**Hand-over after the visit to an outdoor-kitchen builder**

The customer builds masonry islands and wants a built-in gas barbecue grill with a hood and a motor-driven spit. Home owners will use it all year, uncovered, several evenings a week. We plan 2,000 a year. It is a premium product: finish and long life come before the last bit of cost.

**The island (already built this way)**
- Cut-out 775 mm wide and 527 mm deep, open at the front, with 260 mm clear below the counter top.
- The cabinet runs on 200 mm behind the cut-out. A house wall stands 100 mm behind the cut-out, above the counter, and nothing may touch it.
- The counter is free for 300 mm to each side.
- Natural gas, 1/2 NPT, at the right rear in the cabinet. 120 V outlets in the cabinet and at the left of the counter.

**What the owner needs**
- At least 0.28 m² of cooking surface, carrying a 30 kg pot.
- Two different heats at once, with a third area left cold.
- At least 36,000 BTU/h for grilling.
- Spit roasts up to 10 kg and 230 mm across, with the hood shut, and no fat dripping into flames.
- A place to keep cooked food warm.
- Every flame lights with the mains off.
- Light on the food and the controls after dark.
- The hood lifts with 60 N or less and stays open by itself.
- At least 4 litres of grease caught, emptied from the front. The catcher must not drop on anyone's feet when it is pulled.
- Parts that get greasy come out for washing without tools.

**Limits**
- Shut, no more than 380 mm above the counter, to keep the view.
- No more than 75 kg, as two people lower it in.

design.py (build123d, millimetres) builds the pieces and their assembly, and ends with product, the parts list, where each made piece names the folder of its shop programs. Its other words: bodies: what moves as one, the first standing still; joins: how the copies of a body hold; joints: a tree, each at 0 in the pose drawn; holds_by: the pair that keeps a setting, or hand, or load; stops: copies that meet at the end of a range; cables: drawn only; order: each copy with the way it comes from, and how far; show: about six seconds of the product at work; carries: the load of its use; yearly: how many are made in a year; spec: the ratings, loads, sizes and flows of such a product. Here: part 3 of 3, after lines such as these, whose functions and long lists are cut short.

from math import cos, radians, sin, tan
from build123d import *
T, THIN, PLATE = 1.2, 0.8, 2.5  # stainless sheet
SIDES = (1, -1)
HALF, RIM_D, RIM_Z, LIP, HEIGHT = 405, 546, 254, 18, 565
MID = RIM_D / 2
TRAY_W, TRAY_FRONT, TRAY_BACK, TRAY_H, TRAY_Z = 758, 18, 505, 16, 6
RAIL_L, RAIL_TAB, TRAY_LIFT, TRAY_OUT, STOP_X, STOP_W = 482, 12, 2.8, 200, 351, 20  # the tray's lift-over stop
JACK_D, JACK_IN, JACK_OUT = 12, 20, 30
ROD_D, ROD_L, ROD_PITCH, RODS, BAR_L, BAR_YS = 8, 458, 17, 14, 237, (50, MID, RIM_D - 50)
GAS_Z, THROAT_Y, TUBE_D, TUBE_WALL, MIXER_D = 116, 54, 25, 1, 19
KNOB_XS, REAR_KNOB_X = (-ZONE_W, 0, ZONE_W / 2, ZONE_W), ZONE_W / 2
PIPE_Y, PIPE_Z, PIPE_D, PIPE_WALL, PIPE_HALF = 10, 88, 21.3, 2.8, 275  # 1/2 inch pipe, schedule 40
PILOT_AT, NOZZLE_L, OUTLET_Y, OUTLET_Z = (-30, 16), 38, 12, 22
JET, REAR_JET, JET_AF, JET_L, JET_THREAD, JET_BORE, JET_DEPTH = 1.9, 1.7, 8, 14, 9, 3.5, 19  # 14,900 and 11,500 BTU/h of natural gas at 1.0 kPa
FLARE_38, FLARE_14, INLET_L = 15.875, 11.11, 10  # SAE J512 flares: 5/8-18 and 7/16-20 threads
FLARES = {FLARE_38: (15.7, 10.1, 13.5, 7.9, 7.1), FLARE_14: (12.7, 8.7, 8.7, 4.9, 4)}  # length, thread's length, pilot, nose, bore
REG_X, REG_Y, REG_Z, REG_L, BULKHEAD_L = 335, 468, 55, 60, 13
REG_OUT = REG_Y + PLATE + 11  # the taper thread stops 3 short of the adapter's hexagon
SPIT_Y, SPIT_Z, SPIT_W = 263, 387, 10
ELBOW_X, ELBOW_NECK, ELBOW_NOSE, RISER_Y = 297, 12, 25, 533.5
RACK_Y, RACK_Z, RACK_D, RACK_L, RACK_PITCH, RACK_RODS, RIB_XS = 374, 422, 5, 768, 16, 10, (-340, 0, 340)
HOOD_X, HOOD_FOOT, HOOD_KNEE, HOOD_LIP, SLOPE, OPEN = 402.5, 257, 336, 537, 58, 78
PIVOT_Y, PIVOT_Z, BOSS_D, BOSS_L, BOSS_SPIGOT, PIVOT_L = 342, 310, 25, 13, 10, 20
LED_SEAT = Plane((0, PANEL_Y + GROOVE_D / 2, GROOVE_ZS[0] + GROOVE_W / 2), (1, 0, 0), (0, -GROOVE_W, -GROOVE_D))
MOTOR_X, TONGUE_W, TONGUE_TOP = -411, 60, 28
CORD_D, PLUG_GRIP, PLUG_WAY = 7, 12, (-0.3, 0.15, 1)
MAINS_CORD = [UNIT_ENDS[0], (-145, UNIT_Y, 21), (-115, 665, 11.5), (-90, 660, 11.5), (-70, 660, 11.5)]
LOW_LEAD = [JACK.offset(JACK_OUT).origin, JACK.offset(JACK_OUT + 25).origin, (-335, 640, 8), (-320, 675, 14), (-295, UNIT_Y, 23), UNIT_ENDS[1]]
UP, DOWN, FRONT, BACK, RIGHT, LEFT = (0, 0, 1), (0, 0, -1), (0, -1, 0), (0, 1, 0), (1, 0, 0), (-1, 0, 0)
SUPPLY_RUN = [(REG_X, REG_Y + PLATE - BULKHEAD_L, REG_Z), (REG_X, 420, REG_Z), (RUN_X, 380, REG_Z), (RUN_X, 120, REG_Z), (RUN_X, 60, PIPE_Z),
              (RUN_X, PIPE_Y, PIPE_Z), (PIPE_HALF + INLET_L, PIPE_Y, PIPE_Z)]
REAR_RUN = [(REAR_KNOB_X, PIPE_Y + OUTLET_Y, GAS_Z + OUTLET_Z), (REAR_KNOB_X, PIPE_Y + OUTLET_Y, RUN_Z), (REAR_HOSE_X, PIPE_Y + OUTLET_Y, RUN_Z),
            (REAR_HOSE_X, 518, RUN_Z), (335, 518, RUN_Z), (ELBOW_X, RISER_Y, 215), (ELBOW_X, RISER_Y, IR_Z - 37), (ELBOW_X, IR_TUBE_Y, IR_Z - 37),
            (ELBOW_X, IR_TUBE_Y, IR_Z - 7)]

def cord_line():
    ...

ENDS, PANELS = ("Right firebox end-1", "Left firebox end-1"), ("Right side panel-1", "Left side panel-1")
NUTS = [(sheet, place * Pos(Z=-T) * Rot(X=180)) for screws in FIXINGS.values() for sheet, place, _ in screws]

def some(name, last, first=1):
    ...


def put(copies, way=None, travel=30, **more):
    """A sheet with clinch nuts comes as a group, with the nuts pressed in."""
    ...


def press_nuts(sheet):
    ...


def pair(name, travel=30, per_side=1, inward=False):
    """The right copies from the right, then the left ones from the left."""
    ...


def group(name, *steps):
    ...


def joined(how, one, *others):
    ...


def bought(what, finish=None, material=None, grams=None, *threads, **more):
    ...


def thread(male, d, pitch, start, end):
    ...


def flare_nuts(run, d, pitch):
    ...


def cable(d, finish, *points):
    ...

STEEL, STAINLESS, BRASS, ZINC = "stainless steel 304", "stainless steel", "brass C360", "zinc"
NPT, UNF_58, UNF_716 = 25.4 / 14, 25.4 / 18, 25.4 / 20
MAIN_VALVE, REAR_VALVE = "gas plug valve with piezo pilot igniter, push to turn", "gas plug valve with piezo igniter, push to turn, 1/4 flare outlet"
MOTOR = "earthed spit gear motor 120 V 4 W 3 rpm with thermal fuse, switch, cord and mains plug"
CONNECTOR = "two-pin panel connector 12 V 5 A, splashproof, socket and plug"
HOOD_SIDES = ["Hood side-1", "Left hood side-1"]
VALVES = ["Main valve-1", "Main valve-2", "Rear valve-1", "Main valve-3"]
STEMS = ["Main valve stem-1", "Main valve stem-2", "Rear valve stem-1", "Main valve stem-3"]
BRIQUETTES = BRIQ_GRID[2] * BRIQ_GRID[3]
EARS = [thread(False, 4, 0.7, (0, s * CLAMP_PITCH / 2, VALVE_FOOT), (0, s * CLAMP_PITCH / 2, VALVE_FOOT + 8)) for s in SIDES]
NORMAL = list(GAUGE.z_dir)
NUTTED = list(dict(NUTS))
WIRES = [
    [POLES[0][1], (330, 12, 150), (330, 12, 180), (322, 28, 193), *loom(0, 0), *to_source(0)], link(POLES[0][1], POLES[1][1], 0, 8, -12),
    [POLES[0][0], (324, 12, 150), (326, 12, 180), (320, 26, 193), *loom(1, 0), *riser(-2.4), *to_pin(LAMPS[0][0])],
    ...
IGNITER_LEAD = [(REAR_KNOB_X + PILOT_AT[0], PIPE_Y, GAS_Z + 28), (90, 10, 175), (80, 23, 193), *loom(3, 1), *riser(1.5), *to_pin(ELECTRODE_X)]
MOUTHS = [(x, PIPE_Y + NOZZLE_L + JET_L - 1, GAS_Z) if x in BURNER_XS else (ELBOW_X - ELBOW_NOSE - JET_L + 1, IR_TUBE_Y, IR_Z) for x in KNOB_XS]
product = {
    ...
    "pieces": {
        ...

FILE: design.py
        "Rear valve": bought(REAR_VALVE, "brass", "brass", 140, *EARS, thread(True, FLARE_14, UNF_716, (0, OUTLET_Y, OUTLET_Z), (0, OUTLET_Y, OUTLET_Z + FLARES[FLARE_14][1]))),
        "Rear valve stem": bought(REAR_VALVE, "brass", "brass", 40),
        "Regulator": bought("natural gas appliance regulator 1.0 kPa, 1/2 NPT", "aluminium", "aluminium", 180,
                            thread(False, PIPE_D, NPT, (0, 0, 0), (0, 0, 15)), thread(False, PIPE_D, NPT, (0, 0, REG_L), (0, 0, REG_L - 15))),
        "Adapter": bought("bulkhead adapter 1/2 NPT to 3/8 SAE flare", "brass", "brass", 90,
                          thread(True, PIPE_D, NPT, (0, 0, -8), (0, 0, -24)), thread(True, FLARE_38, UNF_58, (0, 0, 0), (0, 0, BULKHEAD_L + FLARES[FLARE_38][1]))),

        "Elbow": bought("orifice elbow, 1/4 SAE flare", "brass", "brass", 35, thread(True, FLARE_14, UNF_716, (0, 0, -7), (0, 0, -7 - FLARES[FLARE_14][1])),
                        thread(True, 10, 1, (-ELBOW_NECK, 0, 0), (-ELBOW_NOSE, 0, 0)), thread(False, 6, 0.75, (-ELBOW_NOSE, 0, 0), (JET_THREAD + 2 - ELBOW_NOSE, 0, 0))),
        "Supply hose": bought("corrugated stainless gas hose with 3/8 flare nuts", STAINLESS, STEEL, 130, *flare_nuts(SUPPLY_RUN, FLARE_38, UNF_58), flexible=True),

        "Rear burner hose": bought("corrugated stainless gas hose with 1/4 flare nuts", STAINLESS, STEEL, 110, *flare_nuts(REAR_RUN, FLARE_14, UNF_716), flexible=True),
        "Electrode": bought("ceramic spark electrode on a bracket", "white paint", "ceramic", 10),
        "Lamp": bought("grill lamp with glass lens, ceramic holder and G4 halogen bulb 12 V 10 W", "clear", "glass", 70),
        "Thermometer": bought("oval bimetal grill thermometer 50 to 400 C", STAINLESS, STEEL, 50, thread(True, 10, 1, (0, 0, 0), (0, 0, -18))),
        "Switch": bought("latching push switch 16 mm, 12 V 3 A", STAINLESS, STEEL, 15, thread(True, 16, 1, (0, 0, 0), (0, 0, -22))),
        "Panel LED": bought("snap-in LED 12 V AC 0.2 W with resistor", "clear", "PC", 1),
        "Transformer": bought("sealed, double-insulated safety transformer 120 V to 12 V 25 W with thermal fuse, 3 A output fuse and cords", "black plastic", "PC", 600),
        "Lead socket": bought(CONNECTOR, "black plastic", "PBT-GF30", 4, thread(True, JACK_D, 1, (0, 0, 0), (0, 0, 6 - JACK_IN))),
        "Lead plug": bought(CONNECTOR, "black plastic", "PBT-GF30", 8),
        "Motor": bought(MOTOR, STAINLESS, STEEL, 900),
        "Motor socket": bought(MOTOR, STAINLESS, STEEL, 25),
        "Motor cord": bought(MOTOR, "black rubber", "PVC", 60),
        "Motor plug": bought(MOTOR, "black plastic", "PVC", 30),
        "Plug": bought("moulded mains plug NEMA 1-15P", "black plastic", "PVC", 30),
    },
    "bodies": {
        "frame": [],
        "hood": ["Hood skin-1", *HOOD_SIDES, "Hood liner-1", "Handle bar-1", "Gauge bezel-1", "Thermometer-1", "Gauge nut-1", *some("Handle screw", 4), *some("Handle washer", 4),
                 *[copy for name in ("Bar screw", "Handle spacer", "Handle cap", "Bumper") for copy in some(name, 2)]],
        "tray": ["Drip tray-1", "Tray front-1", *some("Tray stop", 2)],
        "spit": ["Spit-1", "Spit collar-1", *some("Fork hub", 2), *some("Prong", 4), *some("Thumb screw", 2), "Collar screw-1",
                 "Handle stud-1", "Handle insert-1", "Spit handle-1", "Spit nut-1", "Motor socket-1"],
        **{f"knob {n}": [f"Knob-{n}", f"Knob clip-{n}", stem] for n, stem in enumerate(STEMS, 1)},
    },
    "joins": [
        # spot welds
        *joined("weld", "Right side panel-1", "Tray rail-1", "Cross panel-1"), *joined("weld", "Left side panel-1", "Tray rail-2", "Cross panel-1"),
        *joined("weld", "Burner housing-1", "Elbow bracket-1"), *joined("weld", "Right cheek-1", "Rack bracket-1"), *joined("weld", "Left cheek-1", "Rack bracket-2"),
        *joined("weld", "Cross panel-1", *some("Wire hook", 3)), *joined("weld", "Left side panel-1", *some("Wire hook", 6, 4)),
        *joined("weld", "Right side panel-1", *some("Wire hook", 9, 7)), *joined("weld", "Rear shell-1", *some("Wire hook", 12, 10)),
        *joined("weld", "Drip tray-1", "Tray front-1", *some("Tray stop", 2)),
        # TIG welds
        *[j for end in ENDS for j in joined("weld", end, "Firebox front-1", "Firebox back-1", "Burner rail-1")],
        *[j for n in (1, 2, 3) for j in (*joined("weld", f"Burner tube-{n}", f"Mixing tube-{n}", f"Burner tail-{n}", *some("Tube cap", 2 * n, 2 * n - 1)),
                                         [f"Mixing tube-{n}", f"Throat cap-{n}", "weld"], [f"Burner peg-{n}", "Burner rail-1", "weld"])],
        *joined("weld", "Manifold-1", "Manifold inlet-1", "Tube cap-7", *some("Manifold bracket", 2)),
        *joined("weld", "Right cheek-1", "Rear shell-1", "Pivot boss-1"), *joined("weld", "Left cheek-1", "Rear shell-1", "Pivot boss-2"),
        *joined("weld", "Burner chamber-1", "Rear mixing tube-1"), *joined("weld", "Control panel-1", "Right panel end-1", "Left panel end-1"),
        *[j for side in HOOD_SIDES for j in joined("weld", side, "Hood skin-1", "Hood liner-1")],
        *[[f"Prong-{n + 1}", f"Fork hub-{n // 2 + 1}", "weld"] for n in range(4)],
        # resistance welds at the crossings
        *[j for n in range(9) for j in joined("weld", f"Grate bar-{n + 1}", *some("Grate rod", (n // 3 + 1) * RODS, n // 3 * RODS + 1))],
        *[j for rib in some("Rack rib", 3) for j in joined("weld", rib, *some("Rack rod", RACK_RODS + 1))],
        # lifted out for cleaning
        *[[f"Grate bar-{3 * n + k}", wall, "rests"] for n in range(3) for k, wall in ((1, "Firebox front-1"), (3, "Firebox back-1"))],
        *[j for copy in ("Crumb tray-1", *some("Separator", 2), *some("Briquette tray", 6)[::2]) for j in joined("rests", copy, "Firebox front-1", "Firebox back-1")],
        *[j for n in (1, 2) for j in joined("rests", f"Crossover-{n}", *some("Burner tube", n + 1, n))],
        *[j for n in range(1, RACK_RODS + 1) for j in joined("rests", f"Rack rod-{n}", *some("Rack bracket", 2))],
        *[j for n in (1, 2, 3) for j in ([f"Burner tail-{n}", "Burner rail-1", "rests"], [f"Cotter pin-{n}", f"Burner peg-{n}", "clamp"])],
        *[[f"Briquette-{n + 1}", f"Briquette tray-{n // BRIQUETTES * 2 + 1}", "rests"] for n in range(3 * BRIQUETTES)],
        ["Motor-1", "Motor bracket-1", "rests"],
        *[[f"Valve clamp-{n}", "Manifold-1", "clamp"] for n in (1, 2, 3, 4)],  # their screws are set in thread locker
        *[j for n, stem in enumerate(STEMS, 1) for j in ([f"Knob clip-{n}", f"Knob-{n}", "press"], [f"Knob clip-{n}", stem, "clamp"])],
        *joined("snap", "Hood skin-1", *some("Bumper", 2)), *joined("snap", "Control panel-1", *some("Panel LED", 4)),
        *joined("clamp", "Badge-1", *some("Badge clip", 2)), *joined("overmould", "Spit handle-1", "Handle stud-1", "Handle insert-1"),
        *[[f"Clinch nut-{n}", sheet, "press"] for n, (sheet, _) in enumerate(NUTS, 1)], ["Firebox back-1", "Grommet-1", "snap"],
    ],
    "joints": [
        {"name": "hood", "type": "hinge", "on": "frame", "moves": "hood", "at": [0, PIVOT_Y, PIVOT_Z], "axis": LEFT, "range": [0, OPEN]},
        # the tray pulls out to a stop, and comes free when its front is lifted
        {"name": "tray", "type": "slide", "on": "frame", "moves": "tray", "at": [0, MID, TRAY_Z], "axis": FRONT, "range": [0, TRAY_OUT]},
        {"name": "spit", "type": "hinge", "on": "frame", "moves": "spit", "at": [0, SPIT_Y, SPIT_Z], "axis": RIGHT, "holds_by": ["Motor socket-1", "Motor-1"]},
        # a knob is also pushed in 3 mm to leave off
        *[{"name": f"knob {n}", "type": "hinge", "on": "frame", "moves": f"knob {n}", "at": [x, PIPE_Y, GAS_Z], "axis": FRONT, "range": [0, 180], "holds_by": [stem, valve]}
          for n, (x, stem, valve) in enumerate(zip(KNOB_XS, STEMS, VALVES), 1)],
    ],
    "stops": [
        {"joint": "hood", "at": 0, "between": ["Bumper-1", "Firebox front-1"]},
        {"joint": "hood", "at": OPEN, "between": ["Hood side-1", "Hood buffer-1"]},
        {"joint": "tray", "at": 0, "between": ["Drip tray-1", "Rear rail-1"]},
        {"joint": "tray", "at": TRAY_OUT, "between": ["Tray stop-1", "Tray rail-1"]},
        *[{"joint": f"knob {n}", "at": at, "between": [stem, valve]} for n, (stem, valve) in enumerate(zip(STEMS, VALVES), 1) for at in (0, 180)],
    ],
    "cables": [
        cable(4, "black rubber", *cord_line().positions([k / 30 for k in range(31)])),  # the motor cord's three cores, as one; its earth ends inside the motor
        cable(CORD_D, "black rubber", *MAINS_CORD), cable(5, "black rubber", *LOW_LEAD), cable(3, "white silicone", *IGNITER_LEAD),
        *[cable(2, "white silicone", *wire) for wire in WIRES],
    ],
    "order": [
        *[press_nuts(sheet) for sheet in NUTTED],
        group("right side", put(PANELS[0]), put(["Tray rail-1", *some("Wire hook", 9, 7)], LEFT), put([*some("Hanger", 2), "Regulator bracket-1"], LEFT),
              put(some("Hanger rivet", 4) + some("Bracket rivet", 2), RIGHT)),
        group("left side", put(PANELS[1]), put(["Tray rail-2", *some("Wire hook", 6, 4)], RIGHT), put(some("Hanger", 4, 3), RIGHT), put(some("Hanger rivet", 8, 5), LEFT)),
        group("cross panel", put("Cross panel-1"), put(some("Wire hook", 3), FRONT)),
        put("@right side"), put("@cross panel", LEFT, 70), put("Rear rail-1", LEFT, 70), put("@left side", LEFT, 70), put(some("Rail screw", 4), BACK),
        put(["Lead socket-1", "Lead plug-1"], BACK), put("Socket nut-1", path=[[0, -22, 0], [0, 0, 30]]),
        group("burner rail", put("Burner rail-1"), put(some("Burner peg", 3), DOWN)),
        group("firebox", put(ENDS[0]), put(["Firebox front-1", "Firebox back-1"], LEFT, 60), put("@burner rail", LEFT, 60), put(ENDS[1], LEFT, 60)),
        put("@firebox", UP, 250), *pair("Hanger screw", per_side=2, inward=True), put("Crumb tray-1", UP, 220),
        group("manifold", put("Manifold-1"), *pair("Manifold bracket", 130, inward=True), put("Manifold inlet-1", RIGHT), put("Tube cap-7", LEFT),
              put(some("Valve seal", 4), UP), *[put([valve, stem], UP) for valve, stem in zip(VALVES, STEMS)],
              put(some("Valve clamp", 4), DOWN), put(some("Clamp screw", 8), DOWN, 40), put(some("Main orifice", 3), BACK)),
        put("@manifold", FRONT, 140), put(some("Manifold screw", 4), FRONT),
        group("regulator", put("Regulator-1"), put("Adapter-1", FRONT)), put("@regulator", BACK, 100), put("Bulkhead nut-1", FRONT),
        put("Supply hose-1", in_place="threaded"),
        group("tile", put("Burner tile-1"), put("Tile gasket-1", BACK)),
        group("chamber", put("Burner chamber-1"), put("Rear mixing tube-1", RIGHT, 170), put("@tile", FRONT)),
        group("rear burner", put("Burner housing-1"), put("Elbow bracket-1", BACK, 70),
              put("Elbow-1", RIGHT), put("Elbow nut-1", LEFT), put("Rear orifice-1", LEFT), put("@chamber", path=[[0, 4, 0], [-650, 0, 0]]),
              put(some("Chamber screw", 6, 3), FRONT)),
        group("rear hood", put("Rear shell-1"), put(some("Wire hook", 12, 10), BACK), put("Right cheek-1", RIGHT), put("Left cheek-1", LEFT), *pair("Pivot boss"), *pair("Rack bracket", inward=True),
              put("@rear burner", path=[[0, -5, 0], [0, 0, -160]]), put(some("Housing screw", 4), BACK),
              put(["Electrode-1", *some("Lamp", 2)], FRONT, 80), put(["Electrode screw-1", *some("Lamp screw", 4)], FRONT),
              put("Electrode cover-1", FRONT), put(some("Chamber screw", 2), FRONT)),
        put("@rear hood", UP), put(some("Foot screw", 4) + some("Hood buffer", 2), UP), put(some("Buffer screw", 2), UP),
        put("Grommet-1", UP), put("Rear burner hose-1", in_place="threaded"), put("Back cover-1", BACK), put(some("Cover screw", 4), BACK),
        group("panel", put("Control panel-1"), put("Right panel end-1", RIGHT), put("Left panel end-1", LEFT),
              put([*some("Knob bezel", 4), "Badge-1", *some("Switch", 2)], FRONT, 35), put(some("Bezel screw", 8), FRONT),
              put([*some("Badge clip", 2), *some("Switch nut", 2)], BACK), put(some("Panel LED", 4), list(LED_SEAT.z_dir))),
        put("@panel", FRONT, 80), *pair("Panel screw", per_side=2),
        *[step for n in (1, 2, 3, 4) for step in (group(f"knob {n}", put(f"Knob-{n}"), put(f"Knob clip-{n}", BACK)), put(f"@knob {n}", FRONT))],
        *[step for n in (1, 2, 3) for step in (
            group(f"burner {n}", put(f"Burner tube-{n}"), put([f"Mixing tube-{n}", *some("Tube cap", 2 * n, 2 * n - 1)], FRONT), put(f"Throat cap-{n}", FRONT),
                  put(f"Burner tail-{n}", DOWN), put(f"Air shutter-{n}", FRONT), put(f"Shutter screw-{n}", UP)),
            put(f"@burner {n}", path=[[0, 29, 0], [0, 0, 160]], turn={"at": [0, THROAT_Y, GAS_Z], "axis": RIGHT, "angle": 1.8}))],
        put(some("Cotter pin", 3), LEFT), put(some("Crossover", 2), UP, 140), put(some("Separator", 2), path=[[0, 0, 77], [0, -26, 0], [0, 0, 80]]),
        *[step for n in (1, 2, 3) for step in (
            group(f"briquettes {n}", put(f"Briquette tray-{2 * n - 1}"), put(some("Briquette", n * BRIQUETTES, (n - 1) * BRIQUETTES + 1), UP),
                  put(some("Briquette spacer", 4 * n, 4 * n - 3), UP), put(f"Briquette tray-{2 * n}", UP),
                  put(some("Briquette screw", 4 * n, 4 * n - 3), UP), put(some("Briquette nut", 4 * n, 4 * n - 3), DOWN)),
            put(f"@briquettes {n}", UP, 80),
            group(f"grate {n}", put(f"Grate rod-{n * RODS}"), put(some("Grate bar", 3 * n, 3 * n - 2), DOWN), put(some("Grate rod", n * RODS - 1, (n - 1) * RODS + 1), UP)),
            put(f"@grate {n}", UP, 20))],
        group("rack", put("Rack rod-1"), put(some("Rack rib", 3), DOWN), put(some("Rack rod", RACK_RODS, 2), UP), put(f"Rack rod-{RACK_RODS + 1}", FRONT)),
        put("@rack", path=[[0, 0, 6], [0, -280, 0]]),
        group("tray", put("Drip tray-1"), put("Tray front-1", FRONT), put(some("Tray stop", 2), DOWN)),
        put("@tray", path=[[0, 1 - TRAY_OUT, 0], [0, 0, (PLATE + TRAY_LIFT) / 2], [0, -380, 0]]),
        *[group(f"fork {n}", put(f"Fork hub-{n}"), put(f"Prong-{2 * n - 1}", way), put(f"Prong-{2 * n}", other)) for n, way, other in ((1, BACK, FRONT), (2, FRONT, BACK))],
        # the handle is moulded round its stud and insert
        group("spit handle", put("Spit handle-1"), put("Handle stud-1", RIGHT, 110), put("Handle insert-1", LEFT)),
        group("spit", put("Spit-1"), put("@fork 1", RIGHT, 400), put("@fork 2", LEFT, 400), put("Spit collar-1", RIGHT, 90), put(some("Thumb screw", 2), UP),
              put("Collar screw-1", FRONT), put("Spit nut-1", RIGHT), put("@spit handle", RIGHT)),
        put("Motor bracket-1", UP), put(some("Lock washer", 2), UP), put(some("Motor screw", 2), UP),
        put(["Motor-1", "Motor socket-1", "Motor cord-1", "Motor plug-1"], UP, 90), put(["Transformer-1", "Plug-1"], UP),
        # the spit's point goes into the motor, then its collar drops into the notch
        put("@spit", path=[[60, 0, 1.5], [0, -110, 0]], turn={"at": [MOTOR_X - 10, SPIT_Y, SPIT_Z], "axis": FRONT, "angle": 1.45}),
        group("handle", put("Handle bar-1"), *pair("Handle cap"), put(some("Bar screw", 2), BACK, 40)),
        group("hood", put("Hood skin-1"), put("Hood side-1", RIGHT), put("Hood liner-1", LEFT, 820), put("Left hood side-1", LEFT), put(some("Bumper", 2), DOWN),
              put(some("Handle spacer", 2), FRONT), put("@handle", FRONT), put(some("Handle washer", 4), BACK), put(some("Handle screw", 4), BACK, 40),
              put("Gauge bezel-1", NORMAL), put("Thermometer-1", NORMAL, 70), put("Gauge nut-1", [-v for v in NORMAL], 60)),
        put("@hood", path=[[0, 60, -3], [0, 0, 350]], turn={"at": [0, PIVOT_Y, PIVOT_Z], "axis": LEFT, "angle": OPEN - 2}), *pair("Wave washer"), *pair("Pivot screw"),
        *[put(f"Pivot nut-{n}", path=[[-s * 70, 0, 0], [0, -57, 0], [0, 0, 212], [0, 300, 0]]) for n, s in enumerate(SIDES, 1)],
    ],
    "show": [
        {"move": {"hood": OPEN}, "seconds": 1.5},
        {"move": {f"knob {n}": 90 for n in (1, 2, 3, 4)}, "seconds": 0.8},
        {"light": True, "seconds": 0.4},
        {"move": {"spit": 360}, "seconds": 2, "steady": True},
        {"move": {"hood": 0, "tray": 180, **{f"knob {n}": 0 for n in (1, 2, 3, 4)}}, "seconds": 1.5},
    ],
    "carries": [{"on": some("Grate rod", 3 * RODS), "newtons": 300}, {"on": ["Spit-1"], "newtons": 100}, {"on": some("Rack rod", RACK_RODS), "newtons": 50}],
    # It stands on its side panels; built into an island it hangs by its rim
    "spec": {"size": [None, None, HEIGHT], "volts": 120, "watts": 29, "mates": [["Regulator-1", "1/2 NPT"]],
             "hot": {"Burner tile-1": 850, "Burner chamber-1": 350, "Burner housing-1": 300, "Burner rail-1": 200,
                     **dict.fromkeys(some("Burner tube", 3), 400), **dict.fromkeys(some("Burner tail", 3), 250), **dict.fromkeys(some("Burner peg", 3), 200)},
             "flows": [{"of": "natural gas", "bar": 0.01, "in": [REG_X, REG_OUT + REG_L - 2, REG_Z], "out": mouth, "open": {f"knob {n}": 90}, "shut": {f"knob {n}": 0}, "bore": REAR_JET}
                       for n, mouth in enumerate(MOUTHS, 1)]},
}
